Plants that convert tissue, nonwoven, paper and film move finished reels between pallets, where they lie flat, and machines, where they stand upright. Lifting and turning them by hand strains backs and bruises the edges. Such a plant needs a three-jaw pneumatic gripper for its air-balanced manipulator arm. One operator guides it, picks up a reel, turns it between lying and standing without bearing its weight, and walks it round to face any way. A lying reel always has a pallet or board under it, and other goods stand close by.

The arm offers compressed air and no electricity. It takes an air signal when a reel is held, and passes on its own lifting pressure. A reel must never drop because a hand slips or the air fails.

The maker is a small welding and machining shop with one welder. It has no moulds or dies.

| Need | Target or limit |
|---|---|
| Reel diameter | 1,000 to 1,225 mm |
| Reel width | 20 to 95 mm |
| Reel core | 76 mm bore |
| Payload | 30 kg |
| Proof load | twice the payload held, also with the air cut off |
| Turn between standing and lying | 90° |
| Speed of the reel's rim while it turns | 250 mm/s at most |
| Reach beside a lying reel, from the core's centre | 820 mm at most |
| Mass of the tool | 95 kg at most |
| Release | two hands, ISO 13851 type III A |
| Air supply | 7 bar |
| Arm's flange | 160 mm across, 80 mm spigot, six M12 on a 130 mm circle |
| Volume | 12 a year |

# The design

**What the reel asks for**

The payload weighs 30 × 9.81 = 294 N, and the proof load 588 N. There are two severe cases: a standing reel that wedges the lower jaws apart, and a lying reel with nothing under it but the tool. Sizes below count from the hub axis, forces are at 6 bar, and the face of the arms is the datum for depth.

**Holding the rim, not the core**

1. *Grip on the rim.* An expanding mandrel would be smaller, but a softly wound reel can telescope when it hangs by its core. Suction fails on porous nonwoven. The core only guides a 70 mm nose, with 3 mm of play all round.

2. *Three sliding heads at 120°.* The pads stand at 624 mm open and 499 mm closed. The largest reel clears them by 11.5 mm.

3. *Toes under a lying reel.* A jaw presses with about 510 N, so friction of 0.3 would hold 3 × 510 × 0.3 = 459 N, less than the proof load. Each head therefore draws a steel lip under the rim. Its 15° wedge lifts the reel 3 mm and ends 18 mm under it. With 294 N at the tip of one toe, 52 mm wide and 3 mm thick, the root sees 294 × 22 / 78 = 83 MPa. The lip is 42CrMo4.

**Keeping three jaws at one radius**

4. *Rotor and links.* With independent cylinders, the lower jaws would each have to resist the upper jaw's 510 N plus the proof load's 588 N. That is more than a cylinder's 633 N, even with the bushes' friction to help, so the reel could sink off centre. A rotor with pivots at 95 mm and three 200 mm links makes the jaws share their thrust. It turns on two 6008 bearings on a fixed spindle, which also carries the nose.

5. *Slide cylinders, 40 × 125 mm.* They pull with 633 N. A narrow reel touches the pads 164 mm from the rods, and the bushes' centres are 95 mm apart. With friction of 0.07 in the bushes, 633 / (1 + 2 × 0.07 × 164 / 95) = 510 N remains. A standing proof load needs 2 × 588 = 1,176 N from the three jaws, which give 1,530 N. A 32 mm bore would give about 1,000 N.

6. *Guide rods, 20 mm.* A standing proof load leaves (1,530 + 588) / 3 = 706 N on each lower jaw. That bends its pair of rods with 706 N × 164 mm = 116 N m, or 79 MPa at their tapped ends. Under the grip's 510 N alone, the pads splay by about 1 mm with the slide out. Rods of 16 mm would let them splay 2.6 mm. The cylinder drives through a floating coupling, so the guide rods alone lead the head.

7. *Hard pads.* Phenolic laminate has friction of about 0.3, below tan 30° = 0.58, so a reel that lies aside slides to the middle.

**Closing the lips in little room**

8. *Short-stroke cylinder, 40 × 20 mm, on the jaw's back.* The open head ends at 728 mm. The finger runs on two 10 mm pins. Pull and wedge each act 50 mm from the pins, on bushes 32 mm apart. With friction of 0.1 to 0.15 in the bushes, about 230 to 330 N of the 633 N reaches the lip. Lifting a third of the reel against the closed pad needs an estimated 145 to 170 N.

**Turning the reel**

9. *An air cylinder, not the operator.* The payload pulls with 294 N × 282 mm = 83 N m about the tilt axis. The tilting 52 kg adds an estimated 61 N m. That is 240 N by hand on a 600 mm lever. A 63 × 250 mm cylinder pushes with 1,870 N on 133 mm, giving 249 N m against 144, or 227 under proof load. A 50 mm bore would give 157. Lying, it pulls with 1,682 N on 112 mm, 188 N m, against about 70.

10. *Cranked frame.* The cylinder passes behind the upper arm, so the uprights stand 180 mm behind the tilt axis. Straight uprights at that axis would need a bracket some 190 mm long for its anchor. At proof load with the cylinder stalled, each side carries about 1,490 N at that offset: 268 N m, or about 47 MPa in the 60 × 40 × 3 mm tube at its screw holes. Side plates tie the crank together.

11. *Swivel between the load's two places.* The reel's centre moves from 102 mm before the face to 268 mm behind it. The swivel stands at 130 mm, on a neck of 60 × 60 × 5 mm tube. A crossed roller bearing takes weight and moment in one row.

**Air that does not let go**

12. Pilot-operated check valves lock slides, lips and tilt. The jaws close while a button is held. When they stall, a sequence valve shuts the lips. Three feelers in series then signal the arm, and each opens only with its lip at least 16.5 mm under the rim.

13. Release takes two buttons pressed within 0.5 s. An interlock on the arm's lifting pressure waits until the reel is set down. The stop button vents the other controls but leaves a held reel fed.

**How twelve a year are made**

- Frame, cradle and star: S235 tube, bar and laser-cut plate, folded where needed, welded in jigs. Bearing seats and dowel holes are finished after welding.
- Heads, guide blocks and yokes: milled aluminium, to keep the moving mass down. Castings would need patterns.
- Guide rods, finger pins and pivot shaft: ground, chromed shaft steel.
- Arm pads and hub cover: milled polyethylene, 10 mm thick.
- Bought: cylinders, valves, fittings, bearings, composite bushes, wipers, rod ends, rotary union and screws.

**Tubes across the moving joints**

- Supply, load signal and lifting pressure pass the swivel in a three-way union and run through the neck.
- Two working tubes and the feelers' return cross the tilt axis in clips.
- Fourteen tubes enter the star through three grommets. Four 4 mm tubes leave each arm and bow freely as the slide moves in.

**Assembly and service**

1. Weld, machine and paint frame, cradle and star.
2. Bolt spindle and cradle to the star, then fit the rotor.
3. Build each slide on the bench, push it into its arm, dowel it and pin its link.
4. Fit the manifolds, lay the arms' tubes and close the lids.
5. Hang the star on its shaft and pin the tilt cylinder.
6. Fit union, swivel, handle and valve plate; lay the remaining tubes.
7. Fit pads, cover and nose; set the valves; proof-test.

An arm's lid comes off past its tubes. A hole in it reaches the check valve's throttle and bleed.

**Check against the brief**

- Diameter: 1,225 mm met. At 1,000 mm each jaw has only 1 mm of travel left, and bending of the rods uses about half of it. To be tested on soft reels; if they give more, shorter guide and middle rods must set the heads further in.
- Width: met; the throat is 102 mm for 95 mm reels.
- Core: met, with 3 mm of play all round.
- Payload: met by calculation, with 588 of the jaws' 1,530 N and 144 of the tilt's 249 N m.
- Proof load: the jaws hold by calculation, 1,530 N against 1,176. The tilt's 249 N m against 227 isn't proof while 61 of it is estimated: weigh the tilting part, and enlarge the bore if it pulls with over 83 N m. To be tested, also without air.
- Turn: the 90° are met and use 249 of 250 mm of stroke. Turning a reel with other goods close behind the operator is missed; see the first weak spot.
- Rim speed: 238 mm/s at 18°/s. The throttles set it, so it is to be measured.
- Reach: met, 728 mm of 820.
- Mass: met as drawn, against 95 kg; the boom below may add 12 kg at most. The budget is 75 kg, but the groups add up to about 83 kg. To be weighed.
- Release: not fully shown. The block is type III A and its buttons stand over 300 mm apart. Unless a check to ISO 13851 shows that one arm's hand and elbow can't work both, they need shields.
- Air supply: met, 7 bar regulated to 6.
- Flange: met, 160 mm, 80 mm recess, six M12 on 130 mm.
- Volume: no moulds or dies; the one welder's hours for twelve are still to be worked out.

Weak spots, all but the third still open:

- The lying rim ends about 480 mm behind the handles, so the operator must step back as the reel turns. Goods close behind could then trip or pin the operator, so before release the tilt lever and a handle must move out past the largest lying rim, within the 820 mm reach. That is some 500 to 680 mm further back for the handle, and 400 to 580 mm for the lever. Still to be worked out are the boom that carries them, its stiffness, its pull on the tool's balance, the lever's tubes, and whether the release buttons must go along. The model still lacks this change.
- Dirty finger bushes could stall a lip; the feelers then give no signal. The bushes need wipers.
- Each lying reel needs its own pallet or board for the lips to slide on; by the brief it always has one.
- There is no air reservoir, so after a supply failure the reel must be set down. How long the check valves hold is to be measured; if too short, a reservoir must be added.

design.py (build123d, millimetres) builds the pieces and their assembly, and ends with product, the parts list, where each made piece names the folder of its shop programs. Its other words: bodies: what moves as one, the first standing still; joins: how the copies of a body hold; joints: a tree, each at 0 in the pose drawn; holds_by: the pair that keeps a setting, or hand, or load; stops: copies that meet at the end of a range; loops: pins that close a linkage; cables: drawn only; order: each copy with the way it comes from, and how far; show: about six seconds of the product at work; stands: false if it is held, hung or bolted down; mounted: what a wall, door or bench holds; part_of: the larger machine; yearly: how many are made in a year; spec: the ratings, loads, sizes and flows of such a product; drives: what moves each axis; tools: tool points with their payload. Part 1 of 4:

FILE: design.py
"""Three-jaw pneumatic gripper for a hand-guided manipulator: it takes reels by the rim and tilts them by 90 degrees.

The reels are of tissue, nonwoven, paper or film on a 76 mm core: 1,000 to 1,225 mm across, 20 to 95 mm wide, 30 kg at most.
A lying reel has a pallet or board under it.
x runs to the right, y from the face of the arms toward the operator, z up. Heights and radii count from the hub axis.
"""

import math
from functools import cache

from build123d import *


HUB_Z = 409
ARM_ANGLES = (0, 120, 240)
CORNER_ANGLES = (60, 180, 300)
LEAD = 0.5  # lead-in chamfer of bores, spigots and shaft ends
SLIP = 0.04  # a running or slip fit takes this off the shaft
PRESS = 0.02  # an undersize reamer or boring head gives a press fit
PITCH = {4: 0.7, 5: 0.8, 6: 1, 8: 1.25, 10: 1.5, 12: 1.75, 16: 2}  # ISO metric coarse
CLEAR = {4: 4.5, 5: 5.5, 6: 6.6, 8: 9, 10: 11, 12: 13.5}  # ISO 273 medium
G18, G14, G38 = (9.73, 0.907), (13.16, 1.337), (16.66, 1.337)  # ISO 228 pipe threads: diameter, pitch
PORT_DEEP = 7.5  # tapped depth of a G1/8 port
CLINCH = {5: (6.4, 8.7, 2), 6: (8.7, 11, 4)}  # self-clinching nuts: hole, body, height
RIVET_NUT = {4: (6, 9, 1, 11, 4.5), 5: (7, 10, 1, 13, 5.5)}  # blind rivet nuts: hole, head, its height, length, thread

# Arms
ARM_W, ARM_T = 150, 3
ARM_D, ARM_LIP = 120, 22  # depth, and the lips that carry the lid
ARM_IN, ARM_OUT = 112, 425
PAD_IN, PAD_T, PAD_R, PAD_EDGE = 295, 10, 3, 1
SCREW_ROWS = (315, 405)  # radii of the screws and dowels in an arm's face
PAD_SCREW_X = 56
BLOCK_SCREW_X = 32  # under the pad
PAD_POCKET_D, PAD_POCKET_DEEP = 16, 5  # room for the block's screw heads
DOWEL_D, DOWEL_L = 8, 16
DOWEL_HOLE, DOWEL_SLOT = DOWEL_D + SLIP, 10  # of each pair of dowels one slips into a hole, the other into a slot
LID_IN, LID_T, LID_FLAP_W, LID_FLAP_Y = 137, 2, 100, 93  # rear lid, with a flap across the mouth
LID_SCREW_X, LID_SCREW_ROWS, LID_SCREW_HOLE = 61, (160, 280, 400), 6.5
LID_ACCESS = 10  # over the throttle and bleed of the check valve
MOUTH_Y, MOUTH_HOLE, MOUTH_BORE, MOUTH_SLOT = 104.5, 16, 12, 8  # where the head's tubes leave the arm

# Hub
COVER_R, COVER_FLAT, COVER_CORNER, COVER_HOLE, COVER_SCREW_R = 148, 118, 10, 41, 115
WALL_R, WALL_T = 140, 3  # inside radius of the walls between the arms
WALL_FROM = math.degrees(math.asin(ARM_W / 2 / WALL_R))
WALL_SPAN = 120 - 2 * WALL_FROM
GUSSET_IN = 106  # outside the sweep of the rotor pivots' heads
BACK_R, BACK_FLAT, BACK_T = 146, 135, 8
HUB_BOLT_R, HUB_DOWELS = 100, ((-78, -45), (78, -45))  # six M10 and two dowels to the cradle
GROMMET_R, GROMMET_HOLE, GROMMET_BORE = 57, 25, 19
NOSE_D, NOSE_L, NOSE_BORE, NOSE_FLOOR, NOSE_SOCKET = 70, 92, 40, 70, 20
NOSE_PILOT_D, NOSE_PILOT_L = 44, 2  # centres the ring
TOMMY_D, TOMMY_DEEP, TOMMY_AT = 10, 15, 60
RING_T, RING_SCREW_R, RING_SEAT, RING_TAP = 8, 27.5, 2.8, 12
SEQUENCE_AT, UNION_AT = (-52, -184), (2, -184)
BRACKET_Y, BRACKET_T, BRACKET_STEM = 38, 12, (-30, -2)
SEQUENCE_THREAD, SEQUENCE_BODY, SEQUENCE_KNOB, SEQUENCE_PORTS = (20, 1.5), 34, 44, (-4.5, 4.5)

# Synchroniser: a rotor and three links keep the slides at one radius
CRANK, LINK_L, LINK_W, LINK_T, LINK_BORE = 95, 200, 22, 6, 12
YOKE_R = 286  # radius of the yoke's pivot, slides out
ROTOR_Y, ROTOR_T, ROTOR_R, ROTOR_TIP, ROTOR_FLANK, ROTOR_SCREW_R = 21, 12, 55, 15, 100, 46
LINK_PLAY, LINK_FLANGE, LINK_WASHER = 1.25, 1, 0.5  # a link floats so far each way on its pivots, which takes up the errors of the welded star
LINK_Y = ROTOR_Y - LINK_PLAY - LINK_FLANGE  # rear face of a link
BEARING_D, BEARING_OD, BEARING_B, BEARING_Y, SPACER_L, SPACER_D = 40, 68, 15, 19, 8, 47  # 6008-2RS
BEARING_END = BEARING_Y + 2 * BEARING_B + SPACER_L
BOSS_D, BOSS_FLANGE_D, BOSS_FLANGE_T, BOSS_SHOULDER_D, BOSS_FRONT, BOSS_REAR = 78, 104, 10, 61, 12, 61
SPINDLE_NECK_D, SPINDLE_FLANGE_D, SPINDLE_FLANGE_T, SPINDLE_SCREW_R = 48, 78, 10, 31
SPINDLE_PILOT_D, SPINDLE_PILOT_L, SPINDLE_BORE, SPINDLE_BORE_DEEP, SPINDLE_TAP = 40, 6, 25, 115, 26
# Circlips: thickness, groove diameter, groove width, lug height, ring width, plier hole, gap
CLIP_40, CLIP_16 = (1.75, 37.5, 1.85, 6, 4.4, 2.5, 5.6), (1, 15.2, 1.1, 3.7, 2.2, 1.7, 3.3)  # DIN 471
CLIP_68 = (2.5, 71, 2.65, 7.8, 6.1, 3, 9)  # DIN 472

# Slides
STROKE = 125
ROD_D, ROD_X, ROD_Y, ROD_SEAT, ROD_TAP = 20, 45, 62, 5, 22
BLOCK_IN, BLOCK_W, BLOCK_Y, BLOCK_EDGE = 300, 140, 92, 1.5  # guide block
BLOCK_L = ARM_OUT - BLOCK_IN
BLOCK_WALLS, BLOCK_BASE, BLOCK_WINDOW = (27, 32), 10, (104, 60, 8)
BLOCK_ROD_HOLE, BLOCK_KEY_HOLE = 18, 11
BUSH_OD, BUSH_L, WIPER_OD, WIPER_L = 23, 25, 28, 5
YOKE_T, YOKE_BRIDGE, YOKE_EYE, YOKE_CORNER, BUFFER_T, BUFFER_BORE = 22, 12.5, 15, 6.5, 3, 19.2
YOKE_IN = YOKE_R - YOKE_T / 2
MIDDLE_D, MIDDLE_END, MIDDLE_THREAD, MIDDLE_TAP = 16, 655, 42, 27
MIDDLE_FLATS = (13, 40, 52)  # across, from, to
COUPLING_D, COUPLING_HEAD, COUPLING_HEAD_T, COUPLING_AF = 20, 28, 6, 22
COUPLING_FLOAT, COUPLING_END_PLAY = 0.5, 0.2

# Heads
HEAD_IN, HEAD_W, HEAD_D, HEAD_T, HEAD_R = 630, 120, 60, 25, 3
HEAD_OUT, HEAD_FRONT, HEAD_REAR = HEAD_IN + HEAD_T, ROD_Y - HEAD_D / 2, ROD_Y + HEAD_D / 2
HEAD_SINK_D, HEAD_SINK = 18, 11
HEAD_SCREW_X, HEAD_SCREW_Y = 43, 21
CLAMP_TUBE_X, FEELER_TUBE_X, HEAD_TUBE_Y, HEAD_TUBE_D = 4.5, 13.5, 22, 5
JAW_IN, JAW_T, JAW_FRONT, JAW_W, JAW_TAPER = 628, 12, -108, 54, (-56, -78)
JAW_OUT = JAW_IN + JAW_T
JAW_SCREW_X, JAW_SCREW_ROWS = 37, (18, -44)
GRIP_T, GRIP_L, GRIP_Y, GRIP_R, GRIP_EDGE = 4, 100, -57, 3, 2  # a hard pad, on which the rim slides to the middle
CHEEK_X, CHEEK_T, CHEEK_FRONT, CHEEK_OUT, CHEEK_TIP, CHEEK_HEEL = 27, 20, -100, 714, (660, 685), -60
CHEEK_WINDOW, CHEEK_WEB, CHEEK_RIM = (-8, 684, 25), 6, 6  # y, radius and diameter of the window; wall and rim of the pockets
CLAMP_Y, CLAMP_BORE, CLAMP_STROKE, CLAMP_STUD = -12, 40, 20, 5  # the stud is that of an elbow in a port
CLAMP_E, CLAMP_L, CLAMP_TG, CLAMP_WH, CLAMP_SEAT, CLAMP_PORTS = 52, 49.5, 40, 7, 42.5, (8, 38.5)  # short-stroke cylinder 40 x 20
LIP_FRONT, LIP_T, LIP_TIP, LIP_W, LIP_L, LIP_SCREW_X, LIP_SCREW_R, LIP_TAP = -115, 6, 626, 52, 56, 15, 671, 16
TOE_T, TOE_L, TOE_LAND, TOE_ANGLE = 3, 22, 0.3, 15  # the lip's wedge
FINGER_FRONT, FINGER_W, FINGER_H, FINGER_IN = LIP_FRONT + LIP_T, 44, 48, JAW_OUT + CLAMP_STROKE + 2
FINGER_TAIL, FINGER_TAIL_T, FINGER_TAIL_W = JAW_OUT + CLAMP_L + CLAMP_WH + CLAMP_STROKE, 7, 24
FINGER_PIN_X, FINGER_PIN_Y, FINGER_PIN_D, FINGER_PIN_L, FINGER_BUSH_L, FINGER_BUSH_APART = 10, -62, 10, 82, 15, 32
FINGER_NECK = FINGER_PIN_Y + 10  # behind it the finger is narrow, and the feeler's tubes pass on both sides
FEELER_Y, JAW_NOTCH, GRIP_NOTCH = -98, 22, 10
FEELER_THREAD, FEELER_TAIL, FEELER_COLLAR, FEELER_D, FEELER_PORT = (16, 1), 22, 8, 8, 4.5
FEELER_PROUD, FEELER_TRAVEL = 4, 6  # before the pad with the lip shut; it switches after 2.5

# Frame
TUBE_W, TUBE_T, TUBE_R = 60, 3, 6
TUBE_D = 40  # depth of the uprights
BEAM_T, BEAM_R = 5, 7.5  # wall and corner of cross member and neck, hot-finished to EN 10210
UPRIGHT_X, UPRIGHT_Y, CROSS_Z, KNEE_TOP = 124, 360, 938, 392
PIVOT_Y, PIVOT_Z, PIVOT_D, PIVOT_BLOCK_H = 180, 88, 20, 25
KNEE_ANGLE = 45
KNEE_RUN = UPRIGHT_Y - PIVOT_Y
KNEE_LOW, KNEE_L = KNEE_TOP - KNEE_RUN, KNEE_RUN / math.sin(math.radians(KNEE_ANGLE))
FRAME_IN, FRAME_OUT = UPRIGHT_X - TUBE_W / 2, UPRIGHT_X + TUBE_W / 2
FRAME_REAR = UPRIGHT_Y + TUBE_D / 2
CROSS_Y = UPRIGHT_Y + (TUBE_W - TUBE_D) / 2  # its face is flush with the uprights
CROSS_L, CROSS_VENT = 2 * (FRAME_OUT - TUBE_T), (44, 962, 10)
RIB_L, RIB_H, RIB_T = 112, 8, 4
SIDE_T, SIDE_TOP, SIDE_HEEL = 3, 460, 165
SIDE_OUT = FRAME_OUT + SIDE_T
POST_W, POST_D, POST_LOW = 25, 12, 172  # carries the lower end of a handle
POST_Y = FRAME_REAR - POST_D / 2
POST_L = KNEE_TOP + (POST_Y - UPRIGHT_Y) * math.tan(math.radians(KNEE_ANGLE)) - TUBE_D / 2 / math.cos(math.radians(KNEE_ANGLE)) - POST_LOW  # up to the knee's underside
CAP_D, CAP_T, SHAFT_TAP = 36, 10, 20
EYE_T, EYE_R, EYE_REACH, EYE_HOLE, EYE_Z = 8, 16, 14, 14, 974
GUARD_W, GUARD_T, GUARD_Z, GUARD_L = 24, 4, 670, 140
BUTTON_X, GRIP_BUTTON_Z, LEFT_BUTTON_Z, RIGHT_BUTTON_Z = 136, 620, 720, 809
BUTTON_SCREWS, BUTTON_PORTS, BUTTON_BODY = (-12, 6), {"in": 3, "out": -9}, (36, 24, 18)
CLIP_BORE, CLIP_WALL, CLIP_REACH = 15, 1.5, 16
UPRIGHT_CLIP_X, UPRIGHT_CLIP_Z, CROSS_CLIP_X, CROSS_CLIP_Z = 110, 520, 127, 984
FOOT_CLIP_Y, FOOT_CLIP_Z = 174, 175
HANDLE_X, HANDLE_TOP, HANDLE_LOW = 220, 850, 185
LUG_W, LUG_T, LUG_R, LUG_L = 20, 8, 16, 96
HANDLE_D, HANDLE_WALL, SLEEVE_D, HANDLE_END, PLUG_T, PLUG_L = 30, 1.5, 34, 33, 4, 20
HANDLE_L = HANDLE_TOP - HANDLE_LOW - 2 * (HANDLE_END + PLUG_T)
COLLAR_D, COLLAR_L, COLLAR_Z = 64, 43, 762
BOW_D, BOW_WALL, BOW_R, BOW_ENDS = 22, 1.5, 55, (72, 120)  # bent handle, and the x of its upper and lower end

# Swivel and host flange
SWIVEL_Y, NECK_FRONT, NECK_HOLE = 130, 60, 30
NECK_Z = CROSS_Z + 1.5 * TUBE_W
CROSS_REAR = CROSS_Y + TUBE_W / 2
NECK_L = CROSS_REAR - NECK_FRONT
SEAT_D, SEAT_T, SEAT_DEEP, SEAT_RELIEF_D, SEAT_THREAD = 130, 12, 2, 92, (24, 1.5)
SEAT_Z = NECK_Z + TUBE_W / 2
SLEW_D, SLEW_OD, SLEW_B, SLEW_PITCH, SLEW_INNER, SLEW_OUTER, SLEW_SINK = 55, 120, 15, 85, 65, 105, 5.4  # crossed roller bearing
SLEW_Z = SEAT_Z + SEAT_T - SEAT_DEEP
FLANGE_Z = SLEW_Z + SLEW_B
FLANGE_D, FLANGE_T, FLANGE_BOLTS, FLANGE_RECESS, FLANGE_RECESS_DEEP = 160, 20, 130, 80, 4  # 80 H7 for the host's hollow spigot, six M12 on 130
FLANGE_BOSS_D, FLANGE_BOSS_T, FLANGE_PILOT_L, FLANGE_SEAT = 76, 3, 5, 9
FLANGE_FLOOR = FLANGE_BOSS_T + FLANGE_T - FLANGE_RECESS_DEEP
UNION_D, UNION_FLATS = 36, 32
STAY_T, STAY_PLAY, STAY_LEG, STAY_SCREW_R, STAY_TAP, STAY_ANGLE = 3, 0.4, 6, 25, 11, 22.5

# Tilt
ANCHOR_Z, ANCHOR_D, ANCHOR_L, ANCHOR_PROUD = 882, 32, 30, 14
FORK_H, FORK_BASE, FORK_GAP, FORK_W, FORK_R = 32, 11, 21.1, 51, 18  # ISO 15552 AB6, size 63
LEVER_GAP, LEVER_T, PIN_D = 22, 8, 16
PIN_HEAD_D, PIN_HEAD_T, PIN_PLAY, PIN_TIP = 22, 4, 0.8, 3
PIN_GRIP = LEVER_GAP + 2 * LEVER_T
LEVER_PIN = (305, -37)  # y, z
FOOT_Y, FOOT_T, FOOT_HOLE, FOOT_EDGE, FOOT_TOP_X = ARM_D + BACK_T, 10, 158, 18, 80  # cradle
CRADLE_Y = FOOT_Y + FOOT_T
PIVOT_TUBE_D, PIVOT_BUSH_L, PIVOT_PLAY, PIVOT_FLANGE, PIVOT_SHIM = 32, 21.5, 0.2, 1.5, 1  # the shims are chosen to suit the welded frame
PIVOT_TUBE_L = 2 * (FRAME_IN - PIVOT_SHIM - PIVOT_PLAY - PIVOT_FLANGE)
CRADLE_LUG_X, CRADLE_EYE, LEVER_EYE, WELD_PLAY = 74, 27, 20, 0.4
TILT_ROD_D, TILT_ROD_TAP, TILT_ROD_FLATS, TILT_ENGAGED = 25, 30, (21, 45, 65), 22
# Rod ends, ISO 12240-4: thread, ball width, eye width, eye diameter, ball diameter, length to the stud's end, thread length
ROD_END_16, ROD_END_10 = (16, 21, 15, 42, 28.58, 66, 40), (10, 14, 10.5, 28, 19.05, 48, 29)

# ISO 15552 cylinders
SLIDE_CYLINDER = dict(bore=40, stroke=STROKE, side=54, body=105 + STROKE, cap=33, holes=38, screw=6, collar=35, nose=21.3, rod=16, out=30, thread=12, pitch=1.25, stud=24, flats=13, port=G14)
TILT_CYLINDER = dict(bore=63, stroke=250, side=75, body=371, cap=40.5, holes=56.5, screw=8, collar=45, nose=27, rod=20, out=37, thread=16, pitch=1.5, stud=32, flats=17, port=G38)
CYLINDER_TAP = 16
# Banjo valves: body diameter and height, height and reach of the inlet, height and reach of the pilot ports
SLIDE_CHECK, TILT_CHECK, CLAMP_CHECK, PILOT_APART = (19, 24, 11, 24, 19, 20), (23, 38, 15, 27, 27, 22), (15, 22, 10, 19, 16, 19), 10

# Air
MANIFOLD_W, MANIFOLD_D, MANIFOLD_L, MANIFOLD_Y, MANIFOLD_Z = 44, 34, 76, 220, -5
PORT_PITCH, GALLERY_D, GALLERY_Y, MANIFOLD_SCREW_Y = 22, 8.8, 13, 26  # a gallery is the ports' tapping hole, drilled on
MANIFOLD_X = PIN_GRIP / 2 + MANIFOLD_W / 2
PANEL_Y, PANEL_T, PANEL_LOW, PANEL_H, PANEL_FLANGE = 399, 3, 200, 200, 40
PANEL_R, PANEL_SCREW_HOLE, PANEL_SCREW_ROWS = 4, 6.5, (230, 310)
PANEL_FACE = PANEL_Y + PANEL_T
VALVE_X, VALVE_Z, VALVE_BODY, VALVE_SCREWS = {"grip": 10, "tilt": 100}, 355, (84, 35, 22), ((-22, 11), (22, 11))
VALVE_WORK, VALVE_PILOT = 9, 34
STUB, TILT_LEVER_Y, UNIT_FACE_Y, UNIT_PORT, STOP_TAPPING = 14, -3, 6, 10, 24
SHROUD_W, SHROUD_H, SHROUD_D, SHROUD_R, SHROUD_HOLE = 92, 50, 77, 15, 28  # its fins stand 7 beyond the tilt lever's knob
LOGIC_X, LOGIC_PITCH, LOGIC_BODY, LOGIC_SCREWS = -140, 23, (16, 44, 30), ((0, -15), (0, 15))
# The logic valves from left to right; each socket has its edge, 1 above and -1 below, and its height over the plate
LOGIC_PORTS = {"release": {"left": (1, 5), "right": (1, 25), "out": (-1, 5), "twin": (-1, 15)},
               "interlock": {"in": (-1, 25), "pilot": (1, 15), "out": (-1, 5)},
               "delay": {"in": (-1, 25), "out": (1, 25)},
               "signal": {"in": (1, 5), "pilot": (-1, 15), "out": (-1, 25), "twin": (1, 15)},
               "shuttle": {"button": (1, 5), "signal": (-1, 5), "out": (1, 25)}}
SUPPLY_X, SUPPLY_Z, SUPPLY_L, SUPPLY_H, SUPPLY_D, SUPPLY_GALLERY = -89, 226, 124, 34, 30, 14
SUPPLY_SCREWS = ((-33, -13), (33, -13))
REGULATOR_X, STOP_X, UNIT_BODY, UNIT_SCREWS = 131, 55, (36, 40, 30), ((-12, -14), (12, -14))
BUTTON_TRAVEL, STOP_TRAVEL, LEVER_THROW = 3, 5, 15
THROTTLE_D, THROTTLE_L = 15, 20
FITTING = {4: (13, 9.8, 14.5), 6: (13, 11.8, 16.5)}  # push-in, by tube: hexagon, body, height
FITTING_COLLAR, FITTING_THREAD = 2.5, 5.5
ELBOW = {4: (13, 10.5, 12, 18.5), 6: (13, 12.8, 14, 21), 8: (14, 14.5, 15, 24)}  # hexagon, body, height of the tube, reach
CLAMP_ELBOW_TURNS = (45, 0)

# Worked out from the above
SWING = math.degrees(math.acos((CRANK**2 + YOKE_R**2 - LINK_L**2) / (2 * CRANK * YOKE_R)))  # of a rotor pin from its arm, slides out
ROTOR_PIN = (CRANK * math.sin(math.radians(SWING)), CRANK * math.cos(math.radians(SWING)))
CHECK_R = BLOCK_IN - SLIDE_CYLINDER["cap"] / 2  # radius of a slide's check valve
ROD_IN = YOKE_IN + YOKE_T - ROD_SEAT
ROD_L = HEAD_IN + ROD_SEAT - ROD_IN
MIDDLE_IN = BLOCK_IN + SLIDE_CYLINDER["out"] + STROKE
MIDDLE_L = MIDDLE_END - MIDDLE_IN
TILT_SPAN = math.hypot(LEVER_PIN[0] - CROSS_Y, LEVER_PIN[1] - ANCHOR_Z)  # pin to pin, face upright
TILT_NOSE = FORK_H + TILT_CYLINDER["body"]
TILT_ROD_FROM = TILT_NOSE + TILT_CYLINDER["out"] + TILT_CYLINDER["stroke"] + TILT_CYLINDER["stud"] - TILT_ENGAGED
TILT_ROD_L = round(TILT_SPAN - ROD_END_16[5] + TILT_ENGAGED - TILT_ROD_FROM)

RISE, SINK = (Align.CENTER, Align.CENTER, Align.MIN), (Align.CENTER, Align.CENTER, Align.MAX)
UP, DOWN, FRONT, REAR, RIGHT, LEFT = (0, 0, 1), (0, 0, -1), (0, -1, 0), (0, 1, 0), (1, 0, 0), (-1, 0, 0)
SIDES = (-1, 1)


# Features


def at(x, y, z, way=UP, across=None):
    """A place whose z points that way. Its x points across: if left out, to the right, or to the rear where z points sideways."""
    return Plane((x, y, z), x_dir=across or (REAR if way in (RIGHT, LEFT) else RIGHT), z_dir=way).location


def clock(radius, angle):
    """A point so many degrees clockwise from straight up."""
    return radius * math.sin(math.radians(angle)), radius * math.cos(math.radians(angle))


def hole(d, depth, lead=0):
    Cylinder(d / 2, depth, align=SINK, mode=Mode.SUBTRACT)
    if lead:
        Cone(d / 2, d / 2 + lead, lead, align=SINK, mode=Mode.SUBTRACT)


def tapped(d, depth, pitch=None):
    """A blind thread, drilled three pitches deeper."""
    pitch = pitch or PITCH[d]
    hole(d, depth)
    hole(round(d - pitch, 1), depth + 3 * pitch)


def countersunk(d, depth):
    """For ISO 10642, whose head is 2.24 d."""
    hole(CLEAR[d], depth, lead=1.12 * d - CLEAR[d] / 2)


def outline(*corners):
    """A polygon; a third number rounds that corner."""
    with BuildSketch() as flat:
        Polygon(*[c[:2] for c in corners], align=None)
        for x, y, radius in (c for c in corners if len(c) == 3):
            fillet(flat.vertices().sort_by_distance((x, y, 0))[0], radius)
    return flat.sketch


def belted(*circles):
    """The outline that runs anticlockwise round circles (x, y, radius): 0 is a sharp corner, a negative radius a hollow one."""
    runs = []
    for (x0, y0, r0), (x1, y1, r1) in zip(circles, circles[1:] + circles[:1]):
        turn = math.atan2(y1 - y0, x1 - x0) + math.asin((r0 - r1) / math.hypot(x1 - x0, y1 - y0))
        out = Vector(math.sin(turn), -math.cos(turn))
        runs.append((Vector(x0, y0) + out * r0, Vector(x1, y1) + out * r1, r1))
    with BuildSketch() as flat:
        with BuildLine():
            for (start, end, radius), following in zip(runs, runs[1:] + runs[:1]):
                Line(start, end)
                if radius:
                    TangentArc(end, following[0], tangent=end - start)
        make_face()
    return flat.sketch


def stepped(*corners):
    """One side of a turned piece, as (radius, z) along its axis, from (diameter, z); a third number chamfers that corner."""
    points, last = [], len(corners) - 1
    for i, (d, z, *edge) in enumerate(corners):
        here = Vector(d / 2, z)
        if not edge:
            points.append(here)
            continue
        for k in (i - 1, i + 1):
            toward = (Vector(corners[k][0] / 2, corners[k][1]) - here).normalized() if 0 <= k <= last else Vector(-1, 0)
            points.append(here + toward * abs(edge[0]) * (-1 if edge[0] < 0 and not 0 <= k <= last else 1))
    return [(round(p.X, 3), round(p.Y, 3)) for p in points]


def half_section(outside, inside=None):
    """The half section of a turned piece in the XZ plane. Both sides run toward +z; an inside's end chamfers are negative."""
    inside = inside or [(0, outside[0][1]), (0, outside[-1][1])]
    return Plane.XZ * outline(*outside, *inside[::-1])


def groove(floor, width, low, rim):
    """A ring-shaped cut between the diameters floor and rim, from z = low."""
    return Plane.XZ * outline((floor / 2, low), (rim / 2, low), (rim / 2, low + width), (floor / 2, low + width))


def flats(across, low, high, d):
    """Two spanner flats."""
    with Locations(*[(side * (across + d) / 2, 0, low) for side in SIDES]):
        Box(d, 2 * d, high - low, align=RISE, mode=Mode.SUBTRACT)


def hexagon(across, low=0):
    with BuildSketch(Plane.XY.offset(low)) as flat:
        RegularPolygon(across / 2, 6, major_radius=False)
    return flat.sketch


def box_tube(depth, length, start=0, end=0, wall=TUBE_T, corner=TUBE_R):
    """Hollow section, EN 10219 or 10210, along z; start and end bevel the cuts, rising toward +y."""
    with BuildPart() as tube:
        with BuildSketch(Plane.XY.offset(-depth)):
            RectangleRounded(TUBE_W, depth, corner)
            RectangleRounded(TUBE_W - 2 * wall, depth - 2 * wall, corner - wall, mode=Mode.SUBTRACT)
        extrude(amount=length + 2 * depth)
        split(bisect_by=Plane(Rot(start, 0, 0)), keep=Keep.TOP)
        split(bisect_by=Plane(Pos(0, 0, length) * Rot(end, 0, 0)), keep=Keep.BOTTOM)
    return tube.part


def ring(bore, outside, length):
    with BuildPart() as piece:
        Cylinder(outside / 2, length, align=RISE)
        Cylinder(bore / 2, length, align=RISE, mode=Mode.SUBTRACT)
    return piece.part


# Frame


def upright_holes(side, buttons):
    """In the rear wall, for the rivet nuts of the push-button valves and a tube clip"""
    return [((side * (x - UPRIGHT_X), TUBE_D / 2, z - KNEE_TOP), RIVET_NUT[d][0]) for x, z, d in (*[(BUTTON_X + x, z, 4) for z in buttons for x in BUTTON_SCREWS], (UPRIGHT_CLIP_X, UPRIGHT_CLIP_Z, 5))]


def upright(side, buttons):
    with BuildPart() as tube:
        add(box_tube(TUBE_D, CROSS_Z - KNEE_TOP, start=-KNEE_ANGLE / 2))
        for place, d in upright_holes(side, buttons):
            with Locations(at(*place, REAR)):
                hole(d, TUBE_T + 1)
    return tube.part


def make_left_upright():
    return upright(-1, (GRIP_BUTTON_Z, LEFT_BUTTON_Z))


def make_right_upright():
    return upright(1, (RIGHT_BUTTON_Z,))


def make_knee():
    return box_tube(TUBE_D, KNEE_L, KNEE_ANGLE / 2, KNEE_ANGLE / 2)


def make_foot():
    low = PIVOT_Z + PIVOT_BLOCK_H
    with BuildPart() as tube:
        add(box_tube(TUBE_D, KNEE_LOW - low, end=-KNEE_ANGLE / 2))
        with Locations(at(TUBE_W / 2, FOOT_CLIP_Y - PIVOT_Y, FOOT_CLIP_Z - low, RIGHT)):
            hole(RIVET_NUT[5][0], TUBE_W)  # tube clip, on either side
    return tube.part


def make_pivot_block():
    with BuildPart() as block:
        extrude(belted((0, 0, TUBE_D / 2), (TUBE_D / 2, PIVOT_BLOCK_H, 0), (-TUBE_D / 2, PIVOT_BLOCK_H, 0)), amount=TUBE_W)
        with Locations((0, 0, TUBE_W)):
            hole(PIVOT_D, TUBE_W)
    return block.part


def make_side_plate():
    """Ties the cranked upright together; drawn about the tilt axis, x to the rear."""
    half, lift = TUBE_D / 2, TUBE_D / 2 * math.tan(math.radians(KNEE_ANGLE / 2))
    rear, top = FRAME_REAR - PIVOT_Y, SIDE_TOP - PIVOT_Z
    with BuildPart() as plate:
        with BuildSketch():
            add(belted((0, 0, half), (rear - 10, SIDE_HEEL + 4 - PIVOT_Z, 10), (rear, top, 0), (rear - TUBE_D, top, 0),
                       (rear - TUBE_D, KNEE_TOP + lift - PIVOT_Z, 0), (-half, KNEE_LOW + lift - PIVOT_Z, 0)))
            add(outline((34, 26, 12), (168, 90, 12), (168, 250, 8), (34, 116, 25)), mode=Mode.SUBTRACT)  # window
            Circle(PIVOT_D / 2, mode=Mode.SUBTRACT)
            with Locations(*[(POST_Y - PIVOT_Y, z - PIVOT_Z) for z in PANEL_SCREW_ROWS]):
                Circle(CLEAR[5] / 2, mode=Mode.SUBTRACT)
        extrude(amount=SIDE_T)
    return plate.part


def make_handle_post():
    """Hangs from the knee, against the side plate; it also takes the valve plate's screws."""
    rise = POST_D / 2 * math.tan(math.radians(KNEE_ANGLE))
    with BuildPart() as post:
        extrude(Plane.YZ * outline((-POST_D / 2, 0), (POST_D / 2, 0), (POST_D / 2, POST_L + rise), (-POST_D / 2, POST_L - rise)), amount=POST_W / 2, both=True)
        with Locations(*[at(POST_W / 2, 0, z - POST_LOW, RIGHT) for z in PANEL_SCREW_ROWS]):
            hole(5, POST_W)
    return post.part


CROSS_CLIP_HOLES = [(TUBE_W / 2, CROSS_CLIP_Z - CROSS_Z - TUBE_W / 2, CROSS_L / 2 + side * CROSS_CLIP_X) for side in SIDES]


def make_cross_member():
    """Along z, which lies to the right in the frame; x points to the rear, y up."""
    x, z, vent = CROSS_VENT
    with BuildPart() as tube:
        add(box_tube(TUBE_W, CROSS_L, wall=BEAM_T, corner=BEAM_R))
        with Locations(at(0, -TUBE_W / 2, CROSS_L / 2, FRONT)):
            hole(ANCHOR_D + WELD_PLAY, BEAM_T + 1)
        with Locations(at(-TUBE_W / 2, z - CROSS_Z - TUBE_W / 2, CROSS_L / 2 + x, LEFT)):
            hole(vent, BEAM_T + 1)
        with Locations(*[at(*place, RIGHT) for place in CROSS_CLIP_HOLES]):
            hole(5, BEAM_T)
    return tube.part


def make_cross_rib():
    """Stands on edge under the cross member, behind the tilt cylinder's anchor."""
    with BuildPart() as rib:
        Box(RIB_L, RIB_H, RIB_T, align=RISE)
    return rib.part


def make_end_cap():
    with BuildPart() as cap:
        with BuildSketch():
            RectangleRounded(TUBE_W, TUBE_W, BEAM_R)
        extrude(amount=TUBE_T)
    return cap.part


def make_sling_eye():
    """Takes the safety rope to the manipulator."""
    with BuildPart() as eye:
        with BuildSketch():
            add(belted((0, 0, EYE_R), (-EYE_REACH, EYE_R, 0), (-EYE_REACH, -EYE_R, 0)))
            Circle(EYE_HOLE / 2, mode=Mode.SUBTRACT)
        extrude(amount=EYE_T)
    return eye.part


ANCHOR_OUTSIDE = stepped((ANCHOR_D, 0, 1), (ANCHOR_D, ANCHOR_L, 1))


def make_anchor_boss():
    with BuildPart() as boss:
        revolve(half_section(ANCHOR_OUTSIDE), Axis.Z)
        with Locations((0, 0, ANCHOR_L)):
            hole(16, ANCHOR_L)
    return boss.part


def make_neck():
    """Brings the swivel over the centre of gravity, and carries the supply inside; z points to the rear, y down."""
    with BuildPart() as tube:
        add(box_tube(TUBE_W, NECK_L, wall=BEAM_T, corner=BEAM_R))
        with Locations(at(0, -TUBE_W / 2, SWIVEL_Y - NECK_FRONT, FRONT)):
            hole(NECK_HOLE, BEAM_T + 1)
    return tube.part


def make_neck_cap():
    with BuildPart() as cap:
        add(make_end_cap())
        with Locations((0, 0, TUBE_T)):
            hole(GROMMET_HOLE, TUBE_T)
    return cap.part


SEAT_FLOOR = SEAT_T - SEAT_DEEP
SEAT_OUTSIDE = stepped((SEAT_D, 0, LEAD), (SEAT_D, SEAT_T))
SEAT_INSIDE = stepped((SEAT_THREAD[0], 0), (SEAT_THREAD[0], SEAT_FLOOR - 1), (SEAT_RELIEF_D, SEAT_FLOOR - 1), (SEAT_RELIEF_D, SEAT_FLOOR), (SLEW_OD, SEAT_FLOOR), (SLEW_OD, SEAT_T, -LEAD))  # 120 H7


def make_swivel_plate():
    with BuildPart() as plate:
        revolve(half_section(SEAT_OUTSIDE, SEAT_INSIDE), Axis.Z)
        with Locations((0, 0, SEAT_T)):
            with PolarLocations(SLEW_OUTER / 2, 8):
                hole(5, SEAT_T)
    return plate.part


FLANGE_TOP = FLANGE_BOSS_T + FLANGE_T
FLANGE_OUTSIDE = stepped((SLEW_D - SLIP, -FLANGE_PILOT_L, LEAD), (SLEW_D - SLIP, 0), (FLANGE_BOSS_D, 0), (FLANGE_BOSS_D, FLANGE_BOSS_T), (FLANGE_D, FLANGE_BOSS_T, 1), (FLANGE_D, FLANGE_TOP, 1))
FLANGE_INSIDE = stepped((UNION_D + 1, -FLANGE_PILOT_L), (UNION_D + 1, FLANGE_FLOOR, LEAD), (FLANGE_RECESS, FLANGE_FLOOR), (FLANGE_RECESS, FLANGE_TOP, -LEAD))


def make_host_flange():
    with BuildPart() as flange:
        revolve(half_section(FLANGE_OUTSIDE, FLANGE_INSIDE), Axis.Z)
        with Locations((0, 0, FLANGE_TOP)):
            with PolarLocations(FLANGE_BOLTS / 2, 6):
                hole(12, FLANGE_T)
        with Locations((0, 0, FLANGE_FLOOR)):
            with PolarLocations(SLEW_INNER / 2, 8):
                hole(CLEAR[5], FLANGE_FLOOR)
                hole(9.5, FLANGE_FLOOR - FLANGE_SEAT)
            with PolarLocations(STAY_SCREW_R, 1, STAY_ANGLE):
                tapped(5, STAY_TAP)
    return flange.part


def make_union_stay():
    """A fork round the flats of the rotary union's stator, which it keeps from turning."""
    inner, throat, back = UNION_FLATS / 2 + STAY_PLAY, UNION_D / 2 + STAY_PLAY, STAY_SCREW_R + STAY_LEG
    upper = [(back, inner + STAY_LEG, 10), (-10, inner + STAY_LEG, 2), (-10, inner, 2), (throat, inner, 5)]
    with BuildPart() as stay:
        with BuildSketch():
            add(outline(*upper, *[(x, -y, r) for x, y, r in upper[::-1]]))
            with Locations((STAY_SCREW_R, 0)):
                Circle(CLEAR[5] / 2, mode=Mode.SUBTRACT)
        extrude(amount=STAY_T)
    return stay.part


def make_button_guard():
    with BuildPart() as guard:
        extrude(outline((0, -GUARD_L / 2), (0, GUARD_L / 2), (-GUARD_W, GUARD_L / 2, 3), (-GUARD_W, -GUARD_L / 2, 3)), amount=GUARD_T, dir=UP)
    return guard.part


def make_handle_lug():
    with BuildPart() as lug:
        with BuildSketch():
            Circle(LUG_R)
            Rectangle(LUG_L, LUG_W, align=(Align.MIN, Align.CENTER))
            Circle(CLEAR[10] / 2, mode=Mode.SUBTRACT)
        extrude(amount=LUG_T)
    return lug.part


def make_bent_handle():
    """In the XZ plane, about the middle of its lower bend's corner."""
    high = HANDLE_TOP - HANDLE_LOW
    with BuildPart() as handle:
        with BuildLine(Plane.XZ) as path:
            FilletPolyline((BOW_ENDS[1] - HANDLE_X, 0), (0, 0), (0, high), (BOW_ENDS[0] - HANDLE_X, high), radius=BOW_R)
        with BuildSketch(Plane.YZ.offset(BOW_ENDS[1] - HANDLE_X)):
            Circle(BOW_D / 2)
            Circle(BOW_D / 2 - BOW_WALL, mode=Mode.SUBTRACT)
        sweep(path=path.wire())
    return handle.part


def make_handle_tube():
    return ring(HANDLE_D - 2 * HANDLE_WALL, HANDLE_D, HANDLE_L)


PLUG_D = HANDLE_D - 2 * HANDLE_WALL - WELD_PLAY
PLUG_OUTSIDE = stepped((HANDLE_D, -PLUG_T, LEAD), (HANDLE_D, 0), (PLUG_D, 0), (PLUG_D, PLUG_L - PLUG_T, 1))


def make_handle_plug():
    with BuildPart() as plug:
        revolve(half_section(PLUG_OUTSIDE), Axis.Z)
        with Locations((0, 0, PLUG_L - PLUG_T)):
            hole(10, PLUG_L)
    return plug.part


COLLAR_OUTSIDE = stepped((COLLAR_D - 10, 0), (COLLAR_D, 4), (COLLAR_D, COLLAR_L, 3))
COLLAR_INSIDE = stepped((SLEEVE_D + 0.2, 0, -LEAD), (SLEEVE_D + 0.2, COLLAR_L, -LEAD))


def make_handle_collar():
    """Stops the hand below the upper lug."""
    with BuildPart() as collar:
        revolve(half_section(COLLAR_OUTSIDE, COLLAR_INSIDE), Axis.Z)
        with Locations(at(0, COLLAR_D / 2, COLLAR_L / 2, REAR)):
            hole(6, COLLAR_D / 2)  # set screw
    return collar.part


LOGIC_AT = {name: LOGIC_X + k * LOGIC_PITCH for k, name in enumerate(LOGIC_PORTS)}
PANEL_HOLES = ([(VALVE_X[name] + x, VALVE_Z + z) for name in VALVE_X for x, z in VALVE_SCREWS] + [(SUPPLY_X + x, SUPPLY_Z + z) for x, z in SUPPLY_SCREWS]
               + [(unit + x, SUPPLY_Z + z) for unit in (REGULATOR_X, STOP_X) for x, z in UNIT_SCREWS] + [(unit + x, VALVE_Z + z) for unit in LOGIC_AT.values() for x, z in LOGIC_SCREWS])


def make_valve_plate():
    """A channel across the back of the frame; its web's inner face is y = 0."""
    half, low = SIDE_OUT + PANEL_T, PANEL_T - PANEL_FLANGE
    with BuildPart() as plate:
        extrude(outline((half, low), (half, PANEL_T, PANEL_R + PANEL_T), (-half, PANEL_T, PANEL_R + PANEL_T), (-half, low),
                        (-SIDE_OUT, low), (-SIDE_OUT, 0, PANEL_R), (SIDE_OUT, 0, PANEL_R), (SIDE_OUT, low)), amount=PANEL_H, dir=UP)
        with Locations(*[at(x, PANEL_T, z - PANEL_LOW, REAR) for x, z in PANEL_HOLES]):
            hole(CLEAR[4], PANEL_T)
        with Locations(*[at(half, POST_Y - PANEL_Y, z - PANEL_LOW, RIGHT) for z in PANEL_SCREW_ROWS]):
            hole(PANEL_SCREW_HOLE, 2 * half)
    return plate.part


SHROUD_HOLES = [(0, 0, SHROUD_HOLE), *[(x, y - TILT_LEVER_Y, CLEAR[4]) for x, y in VALVE_SCREWS]]


def make_lever_guard():
    """A channel on the tilt valve, about its lever: the fins keep body and sleeves off the knob."""
    outer, inner = SHROUD_W / 2, SHROUD_W / 2 - PANEL_T
    with BuildPart() as guard:
        extrude(Plane.XZ * outline((outer, SHROUD_D), (inner, SHROUD_D), (inner, PANEL_T, PANEL_R), (-inner, PANEL_T, PANEL_R), (-inner, SHROUD_D), (-outer, SHROUD_D),
                                   (-outer, 0, PANEL_R + PANEL_T), (outer, 0, PANEL_R + PANEL_T)), amount=SHROUD_H / 2, both=True)
        fillet(guard.edges().filter_by(Axis.X).group_by(Axis.Z)[-1], SHROUD_R)
        for x, y, d in SHROUD_HOLES:
            with Locations((x, y, PANEL_T)):
                hole(d, PANEL_T)
    return guard.part


SUPPLY_PORTS = [k * PORT_PITCH for k in (-2, -1, 1, 2)]


def make_supply_block():
    """One gallery along x with four outlets at +y; it lies on z = 0."""
    with BuildPart() as block:
        with Locations((0, SUPPLY_GALLERY - SUPPLY_H / 2, 0)):
            Box(SUPPLY_L, SUPPLY_H, SUPPLY_D, align=RISE)
        with Locations(at(SUPPLY_L / 2, 0, SUPPLY_D / 2, RIGHT), at(-SUPPLY_L / 2, 0, SUPPLY_D / 2, LEFT)):
            hole(G18[0], PORT_DEEP)
            hole(GALLERY_D, SUPPLY_L / 2)
        with Locations(*[at(x, SUPPLY_GALLERY, SUPPLY_D / 2, REAR) for x in SUPPLY_PORTS]):
            hole(G18[0], PORT_DEEP)
            hole(GALLERY_D, SUPPLY_GALLERY)
        with Locations(*[(x, y, SUPPLY_D) for x, y in SUPPLY_SCREWS]):
            hole(CLEAR[4], SUPPLY_D)
    return block.part


# Tilt

SHAFT_OUTSIDE = stepped((PIVOT_D - SLIP, 0, 1), (PIVOT_D - SLIP, 2 * SIDE_OUT, 1))


def make_pivot_shaft():
    with BuildPart() as shaft:
        revolve(half_section(SHAFT_OUTSIDE), Axis.Z)
        with Locations(at(0, 0, 0, DOWN), at(0, 0, 2 * SIDE_OUT)):
            tapped(8, SHAFT_TAP)
    return shaft.part


CAP_OUTSIDE = stepped((CAP_D, 0, LEAD), (CAP_D, CAP_T, 2))


def make_pivot_cap():
    with BuildPart() as cap:
        revolve(half_section(CAP_OUTSIDE), Axis.Z)
        with Locations((0, 0, CAP_T)):
            countersunk(8, CAP_T)
    return cap.part


def pin_side(grip):
    return stepped((PIN_HEAD_D, -PIN_HEAD_T, LEAD), (PIN_HEAD_D, 0), (PIN_D - SLIP, 0), (PIN_D - SLIP, grip + PIN_PLAY + CLIP_16[2] + PIN_TIP, 1))


def headed_pin(grip):
    with BuildPart() as pin:
        revolve(half_section(pin_side(grip)), Axis.Z)
        revolve(groove(CLIP_16[1], CLIP_16[2], grip + PIN_PLAY, PIN_HEAD_D), Axis.Z, mode=Mode.SUBTRACT)
    return pin.part


def make_lever_pin():
    return headed_pin(PIN_GRIP)


TILT_ROD_OUTSIDE = stepped((TILT_ROD_D, 0, 1), (TILT_ROD_D, TILT_ROD_L, 1))


def make_tilt_rod():
    """Lengthens the piston rod: M16 x 1.5 at z = 0, M16 for the rod end."""
    with BuildPart() as rod:
        revolve(half_section(TILT_ROD_OUTSIDE), Axis.Z)
        with Locations(at(0, 0, 0, DOWN)):
            tapped(16, TILT_ROD_TAP, TILT_CYLINDER["pitch"])
        with Locations((0, 0, TILT_ROD_L)):
            tapped(16, TILT_ROD_TAP)
        flats(*TILT_ROD_FLATS, TILT_ROD_D)
    return rod.part


HUB_BOLTS = [clock(HUB_BOLT_R, 30 + 60 * k) for k in range(6)]


def make_foot_plate():
    top = HUB_BOLTS[0][1] + FOOT_EDGE - 12
    with BuildPart() as plate:
        with BuildSketch():
            add(belted((FOOT_TOP_X, top, 12), (-FOOT_TOP_X, top, 12), *[(*HUB_BOLTS[k], FOOT_EDGE) for k in (4, 3, 2, 1)]))
            Circle(FOOT_HOLE / 2, mode=Mode.SUBTRACT)
            with Locations(*HUB_BOLTS):
                Circle(10 / 2, mode=Mode.SUBTRACT)
            with Locations(*HUB_DOWELS):
                Circle((DOWEL_D - PRESS) / 2, mode=Mode.SUBTRACT)
        extrude(amount=FOOT_T)
    return plate.part


PIVOT_TUBE_OUTSIDE = stepped((PIVOT_TUBE_D, 0, LEAD), (PIVOT_TUBE_D, PIVOT_TUBE_L, LEAD))
PIVOT_TUBE_INSIDE = stepped((BUSH_OD, 0, -1), (BUSH_OD, PIVOT_TUBE_L, -1))


def make_pivot_tube():
    with BuildPart() as tube:
        revolve(half_section(PIVOT_TUBE_OUTSIDE, PIVOT_TUBE_INSIDE), Axis.Z)
    return tube.part


def make_cradle_lug():
    """About the tilt axis, x to the rear."""
    face = CRADLE_Y - PIVOT_Y
    with BuildPart() as lug:
        with BuildSketch():
            add(belted((0, 0, CRADLE_EYE), (face, 11, 0), (face, -52, 0)))
            Circle((PIVOT_TUBE_D + WELD_PLAY) / 2, mode=Mode.SUBTRACT)
        extrude(amount=LEVER_T)
    return lug.part


MANIFOLD_SCREWS = [(MANIFOLD_Y + MANIFOLD_SCREW_Y, MANIFOLD_Z + side * PORT_PITCH / 2) for side in SIDES]


def make_lever():
    """About the tilt axis, x to the rear. It stands on the foot plate's rim with two feet, and the tubes pass between them."""
    face, pin = CRADLE_Y - PIVOT_Y, (LEVER_PIN[0] - PIVOT_Y, LEVER_PIN[1] - PIVOT_Z)
    with BuildPart() as lever:
        with BuildSketch():
            add(belted((0, 0, CRADLE_EYE), (face, 11, 0), (face, -9, 0), (-8, -46, -10), (24, -54, -10), (24, -137, -10), (face, -167, 0), (face, -187, 0),
                       (*pin, LEVER_EYE), (pin[0] - 16, pin[1] + LEVER_EYE + 20, -20)))
            Circle((PIVOT_TUBE_D + WELD_PLAY) / 2, mode=Mode.SUBTRACT)
            with Locations(pin):
                Circle(PIN_D / 2, mode=Mode.SUBTRACT)
            with Locations(*[(y - PIVOT_Y, z - PIVOT_Z) for y, z in MANIFOLD_SCREWS]):
                Circle(5 / 2, mode=Mode.SUBTRACT)
        extrude(amount=LEVER_T)
    return lever.part


GALLERIES, OUTLETS = (-PORT_PITCH / 2, PORT_PITCH / 2), (PORT_PITCH, 0, -PORT_PITCH)


def make_manifold():
    """Two galleries along z, each with three outlets in the face y = 0."""
    with BuildPart() as block:
        Box(MANIFOLD_W, MANIFOLD_D, MANIFOLD_L, align=(Align.CENTER, Align.MIN, Align.CENTER))
        with Locations(*[at(x, GALLERY_Y, side * MANIFOLD_L / 2, (0, 0, side)) for x in GALLERIES for side in SIDES]):
            hole(G18[0], PORT_DEEP)
            hole(GALLERY_D, MANIFOLD_L / 2)
        with Locations(*[at(x, 0, z, FRONT) for x in GALLERIES for z in OUTLETS]):
            hole(G18[0], PORT_DEEP)
            hole(GALLERY_D, GALLERY_Y)
        with Locations(*[at(MANIFOLD_W / 2, MANIFOLD_SCREW_Y, z - MANIFOLD_Z, RIGHT) for _, z in MANIFOLD_SCREWS]):
            hole(CLEAR[5], MANIFOLD_W)
    return block.part


# Hub and arms


def trimmed_disc(radius, flat, corner):
    """A disc with a flat toward each arm."""
    with BuildSketch() as disc:
        Circle(radius)
        with PolarLocations(flat + radius / 2, 3, 90):
            Rectangle(radius, 2 * radius, mode=Mode.SUBTRACT)
        fillet(disc.vertices(), corner)
    return disc.sketch


SPINDLE_SCREWS = [clock(SPINDLE_SCREW_R, 90 * k) for k in range(4)]


def dowel_slot(place, angle):
    """It points at the other dowel of the pair."""
    with BuildSketch() as slot:
        with Locations(place):
            SlotOverall(DOWEL_SLOT, DOWEL_HOLE, rotation=angle)
    return slot.sketch


def make_back_plate():
    with BuildPart() as plate:
        with BuildSketch():
            add(trimmed_disc(BACK_R, BACK_FLAT, COVER_CORNER))
            Circle(SPINDLE_PILOT_D / 2, mode=Mode.SUBTRACT)  # H7
            for places, d in ((SPINDLE_SCREWS, CLEAR[8]), (HUB_BOLTS, CLEAR[10]), (HUB_DOWELS[:1], DOWEL_HOLE), ([clock(GROMMET_R, a) for a in CORNER_ANGLES], GROMMET_HOLE)):
                with Locations(*places):
                    Circle(d / 2, mode=Mode.SUBTRACT)
            add(dowel_slot(HUB_DOWELS[1], 0), mode=Mode.SUBTRACT)
        extrude(amount=BACK_T)
    return plate.part


def make_corner_wall():
    """Rolled about z, starting on the x axis."""
    with BuildPart() as wall:
        revolve(groove(2 * WALL_R, ARM_D - ARM_T, 0, 2 * (WALL_R + WALL_T)), Axis.Z, WALL_SPAN)
    return wall.part


def make_gusset():
    """Closes the corner between two arms and takes a cover screw; the corner points along +y."""
    with BuildPart() as gusset:
        with BuildSketch():
            Circle(WALL_R + WALL_T)
            with Locations((0, GUSSET_IN)):
                Rectangle(2 * WALL_R, WALL_R, align=(Align.CENTER, Align.MIN), mode=Mode.INTERSECT)
            with PolarLocations(ARM_IN + WALL_R / 2, 2, 30, 240):
                Rectangle(WALL_R, ARM_W, mode=Mode.SUBTRACT)
            with Locations((0, COVER_SCREW_R)):
                Circle(CLINCH[6][0] / 2, mode=Mode.SUBTRACT)
        extrude(amount=ARM_T)
    return gusset.part


def make_valve_bracket():
    """About the hub axis; it hangs from the lower wall and carries the sequence valve."""
    left, right = BRACKET_STEM
    with BuildPart() as bracket:
        with BuildSketch():
            add(belted((right, -WALL_R + 10, 0), (left, -WALL_R + 10, 0), (left - 4, -162, -4), (*SEQUENCE_AT, 17), (-24, -192, -8), (*UNION_AT, 11), (right + 3, -167, -3)))
            Circle(WALL_R + WALL_T, mode=Mode.SUBTRACT)
            with Locations(SEQUENCE_AT):
                Circle(SEQUENCE_THREAD[0] / 2, mode=Mode.SUBTRACT)
            with Locations(UNION_AT):
                Circle(G18[0] / 2, mode=Mode.SUBTRACT)
        extrude(amount=BRACKET_T)
    return bracket.part


def make_arm_box():
    """A lipped channel along z, open to the rear; its face is y = 0."""
    half, lip, outer = ARM_W / 2, ARM_W / 2 - ARM_LIP, 2 * ARM_T
    right = [(lip, ARM_D), (half, ARM_D, outer), (half, 0, outer)], [(half - ARM_T, ARM_T, ARM_T), (half - ARM_T, ARM_D - ARM_T, ARM_T), (lip, ARM_D - ARM_T)]
    left = [[(-x, *rest) for x, *rest in run[::-1]] for run in right]
    with BuildPart() as box:
        extrude(outline(*right[0], *left[0], *left[1], *right[1]), amount=ARM_OUT - ARM_IN, dir=UP)
        for x, d in ((BLOCK_SCREW_X, CLEAR[8]), (PAD_SCREW_X, CLEAR[5])):
            with Locations(*[at(side * x, 0, r - ARM_IN, FRONT) for side in SIDES for r in SCREW_ROWS]):
                hole(d, ARM_T)
        with Locations(at(0, 0, SCREW_ROWS[0] - ARM_IN, FRONT)):
            hole(DOWEL_HOLE, ARM_T)
        extrude(Plane.XZ * dowel_slot((0, SCREW_ROWS[1] - ARM_IN), 90), amount=ARM_T, dir=REAR, mode=Mode.SUBTRACT)
        with Locations(*[at(side * LID_SCREW_X, ARM_D, r - ARM_IN, REAR) for side in SIDES for r in LID_SCREW_ROWS]):
            hole(CLINCH[5][0], ARM_T)
    return box.part

LID_W, LID_L, LID_FLAP = ARM_W - 4 * ARM_T + 4, ARM_OUT - LID_IN, ARM_D - LID_FLAP_Y


def lid_face():
    end = LID_L - 2 * LID_T - 2
    with BuildSketch() as flat:
        add(outline((-LID_W / 2, 0, 4), (LID_W / 2, 0, 4), (LID_W / 2, end, 4), (-LID_W / 2, end, 4)))
        with Locations(*[(side * LID_SCREW_X, r - LID_IN) for side in SIDES for r in LID_SCREW_ROWS]):
            Circle(LID_SCREW_HOLE / 2, mode=Mode.SUBTRACT)
        with Locations((0, CHECK_R - LID_IN)):
            Circle(LID_ACCESS / 2, mode=Mode.SUBTRACT)
    return flat.sketch


def make_arm_lid():
    """Lies on z = 0 and runs along y; the flap hangs down at its outer end."""
    end = LID_L - 2 * LID_T
    with BuildPart() as lid:
        extrude(lid_face(), amount=LID_T)
        flap = outline((end - 2, 0), (LID_L - LID_T, 0, LID_T), (LID_L - LID_T, -LID_FLAP), (LID_L, -LID_FLAP), (LID_L, LID_T, 2 * LID_T), (end - 2, LID_T))
        extrude(Plane.YZ * flap, amount=LID_FLAP_W / 2, both=True)
        with Locations(at(0, LID_L, MOUTH_Y - ARM_D, REAR)):
            hole(MOUTH_HOLE, LID_T)
        with Locations((0, LID_L, MOUTH_Y - ARM_D)):
            Box(MOUTH_SLOT, 2 * LID_T, LID_FLAP, align=SINK, mode=Mode.SUBTRACT)  # the lid comes off past the tubes
    return lid.part


def make_hub_cover():
    """Polyethylene, which keeps the reel off the steel; the tips of its flats are rounded."""
    with BuildPart() as cover:
        extrude(trimmed_disc(COVER_R, COVER_FLAT, COVER_CORNER), amount=PAD_T)
        chamfer(cover.edges().group_by(Axis.Z)[-1], PAD_EDGE)
        with Locations((0, 0, PAD_T)):
            hole(COVER_HOLE, PAD_T)
            with Locations(*[clock(COVER_SCREW_R, a) for a in CORNER_ANGLES]):
                countersunk(6, PAD_T)
    return cover.part


PAD_MIDDLE = (PAD_IN + ARM_OUT) / 2


def make_arm_pad():
    with BuildPart() as pad:
        with BuildSketch():
            RectangleRounded(ARM_W, ARM_OUT - PAD_IN, PAD_R)
        extrude(amount=PAD_T)
        chamfer(pad.edges().group_by(Axis.Z)[-1], PAD_EDGE)
        with Locations(*[(side * PAD_SCREW_X, r - PAD_MIDDLE, PAD_T) for side in SIDES for r in SCREW_ROWS]):
            countersunk(5, PAD_T)
        with Locations(*[at(side * BLOCK_SCREW_X, r - PAD_MIDDLE, 0, DOWN) for side in SIDES for r in SCREW_ROWS]):
            hole(PAD_POCKET_D, PAD_POCKET_DEEP)
    return pad.part


NOSE_OUTSIDE = stepped((NOSE_D, 0, LEAD), (NOSE_D, NOSE_L, LEAD), (NOSE_PILOT_D - SLIP, NOSE_L), (NOSE_PILOT_D - SLIP, NOSE_L + NOSE_PILOT_L - 0.2, 0.3))
NOSE_INSIDE = stepped((BEARING_D, 0, -LEAD), (BEARING_D, NOSE_SOCKET), (CLEAR[12], NOSE_SOCKET), (CLEAR[12], NOSE_FLOOR), (NOSE_BORE, NOSE_FLOOR), (NOSE_BORE, NOSE_L + NOSE_PILOT_L - 0.2))


def make_nose():
    """Enters the core of the load, and lines the tool up before the jaws close."""
    with BuildPart() as nose:
        revolve(half_section(NOSE_OUTSIDE, NOSE_INSIDE), Axis.Z)
        with Locations((0, 0, NOSE_L)):
            with PolarLocations(RING_SCREW_R, 4):
                tapped(5, RING_TAP)
        with Locations(at(0, -NOSE_D / 2, TOMMY_AT, FRONT)):
            hole(TOMMY_D, TOMMY_DEEP)
    return nose.part


RING_OUTSIDE = stepped((NOSE_D, 0, LEAD), (NOSE_D, RING_T, 1.5))
RING_INSIDE = stepped((NOSE_PILOT_D, 0, -0.3), (NOSE_PILOT_D, NOSE_PILOT_L), (NOSE_BORE, NOSE_PILOT_L), (NOSE_BORE, RING_T, -1))


def make_central_ring():
    """Takes the knocks at the tip of the nose."""
    with BuildPart() as tip:
        revolve(half_section(RING_OUTSIDE, RING_INSIDE), Axis.Z)
        with Locations((0, 0, RING_T)):
            with PolarLocations(RING_SCREW_R, 4):
                hole(CLEAR[5], RING_T)
                hole(9.5, RING_T - RING_SEAT)
    return tip.part


# Synchroniser

SPINDLE_L = ARM_D + PAD_T + NOSE_SOCKET
SPINDLE_SHOULDER, SPINDLE_GROOVE = ARM_D - BEARING_END, ARM_D - BEARING_Y
SPINDLE_OUTSIDE = stepped((SPINDLE_PILOT_D - SLIP, -SPINDLE_PILOT_L, LEAD), (SPINDLE_PILOT_D - SLIP, 0), (SPINDLE_FLANGE_D, 0, LEAD), (SPINDLE_FLANGE_D, SPINDLE_FLANGE_T, LEAD),
                          (SPINDLE_NECK_D, SPINDLE_FLANGE_T), (SPINDLE_NECK_D, SPINDLE_SHOULDER, LEAD), (BEARING_D - 0.02, SPINDLE_SHOULDER), (BEARING_D - 0.02, SPINDLE_L, 1))  # 40 g6


def make_spindle():
    """Stands on the back plate at z = 0."""
    with BuildPart() as spindle:
        revolve(half_section(SPINDLE_OUTSIDE), Axis.Z)
        revolve(groove(CLIP_40[1], CLIP_40[2], SPINDLE_GROOVE, SPINDLE_NECK_D), Axis.Z, mode=Mode.SUBTRACT)
        with Locations(at(0, 0, -SPINDLE_PILOT_L, DOWN)):
            hole(SPINDLE_BORE, SPINDLE_BORE_DEEP)
        with Locations((0, 0, SPINDLE_L)):
            tapped(12, SPINDLE_TAP)
        with Locations(*[(x, y, SPINDLE_FLANGE_T) for x, y in SPINDLE_SCREWS]):
            hole(8, SPINDLE_FLANGE_T)
    return spindle.part


SPACER_OUTSIDE = stepped((SPACER_D, 0, 0.3), (SPACER_D, SPACER_L, 0.3))
SPACER_INSIDE = stepped((BEARING_D + 0.2, 0, -0.3), (BEARING_D + 0.2, SPACER_L, -0.3))


def make_bearing_spacer():
    with BuildPart() as spacer:
        revolve(half_section(SPACER_OUTSIDE, SPACER_INSIDE), Axis.Z)
    return spacer.part


BOSS_Y = ROTOR_Y + ROTOR_T  # the face that carries the rotor is the boss's z = 0
BOSS_GROOVE = BOSS_Y - BEARING_Y
BOSS_OUTSIDE = stepped((BOSS_D, BOSS_Y - BOSS_REAR, LEAD), (BOSS_D, -BOSS_FLANGE_T), (BOSS_FLANGE_D, -BOSS_FLANGE_T, LEAD), (BOSS_FLANGE_D, 0, LEAD), (BOSS_D - SLIP, 0), (BOSS_D - SLIP, BOSS_Y - BOSS_FRONT, LEAD))
BOSS_INSIDE = stepped((BOSS_SHOULDER_D, BOSS_Y - BOSS_REAR), (BOSS_SHOULDER_D, BOSS_Y - BEARING_END), (BEARING_OD - PRESS, BOSS_Y - BEARING_END), (BEARING_OD - PRESS, BOSS_Y - BOSS_FRONT, -1))  # 68 N7


def make_rotor_boss():
    with BuildPart() as boss:
        revolve(half_section(BOSS_OUTSIDE, BOSS_INSIDE), Axis.Z)
        revolve(groove(BOSS_SHOULDER_D, CLIP_68[2], BOSS_GROOVE, CLIP_68[1]), Axis.Z, mode=Mode.SUBTRACT)
        with PolarLocations(ROTOR_SCREW_R, 6):
            hole(5, BOSS_FLANGE_T)
    return boss.part
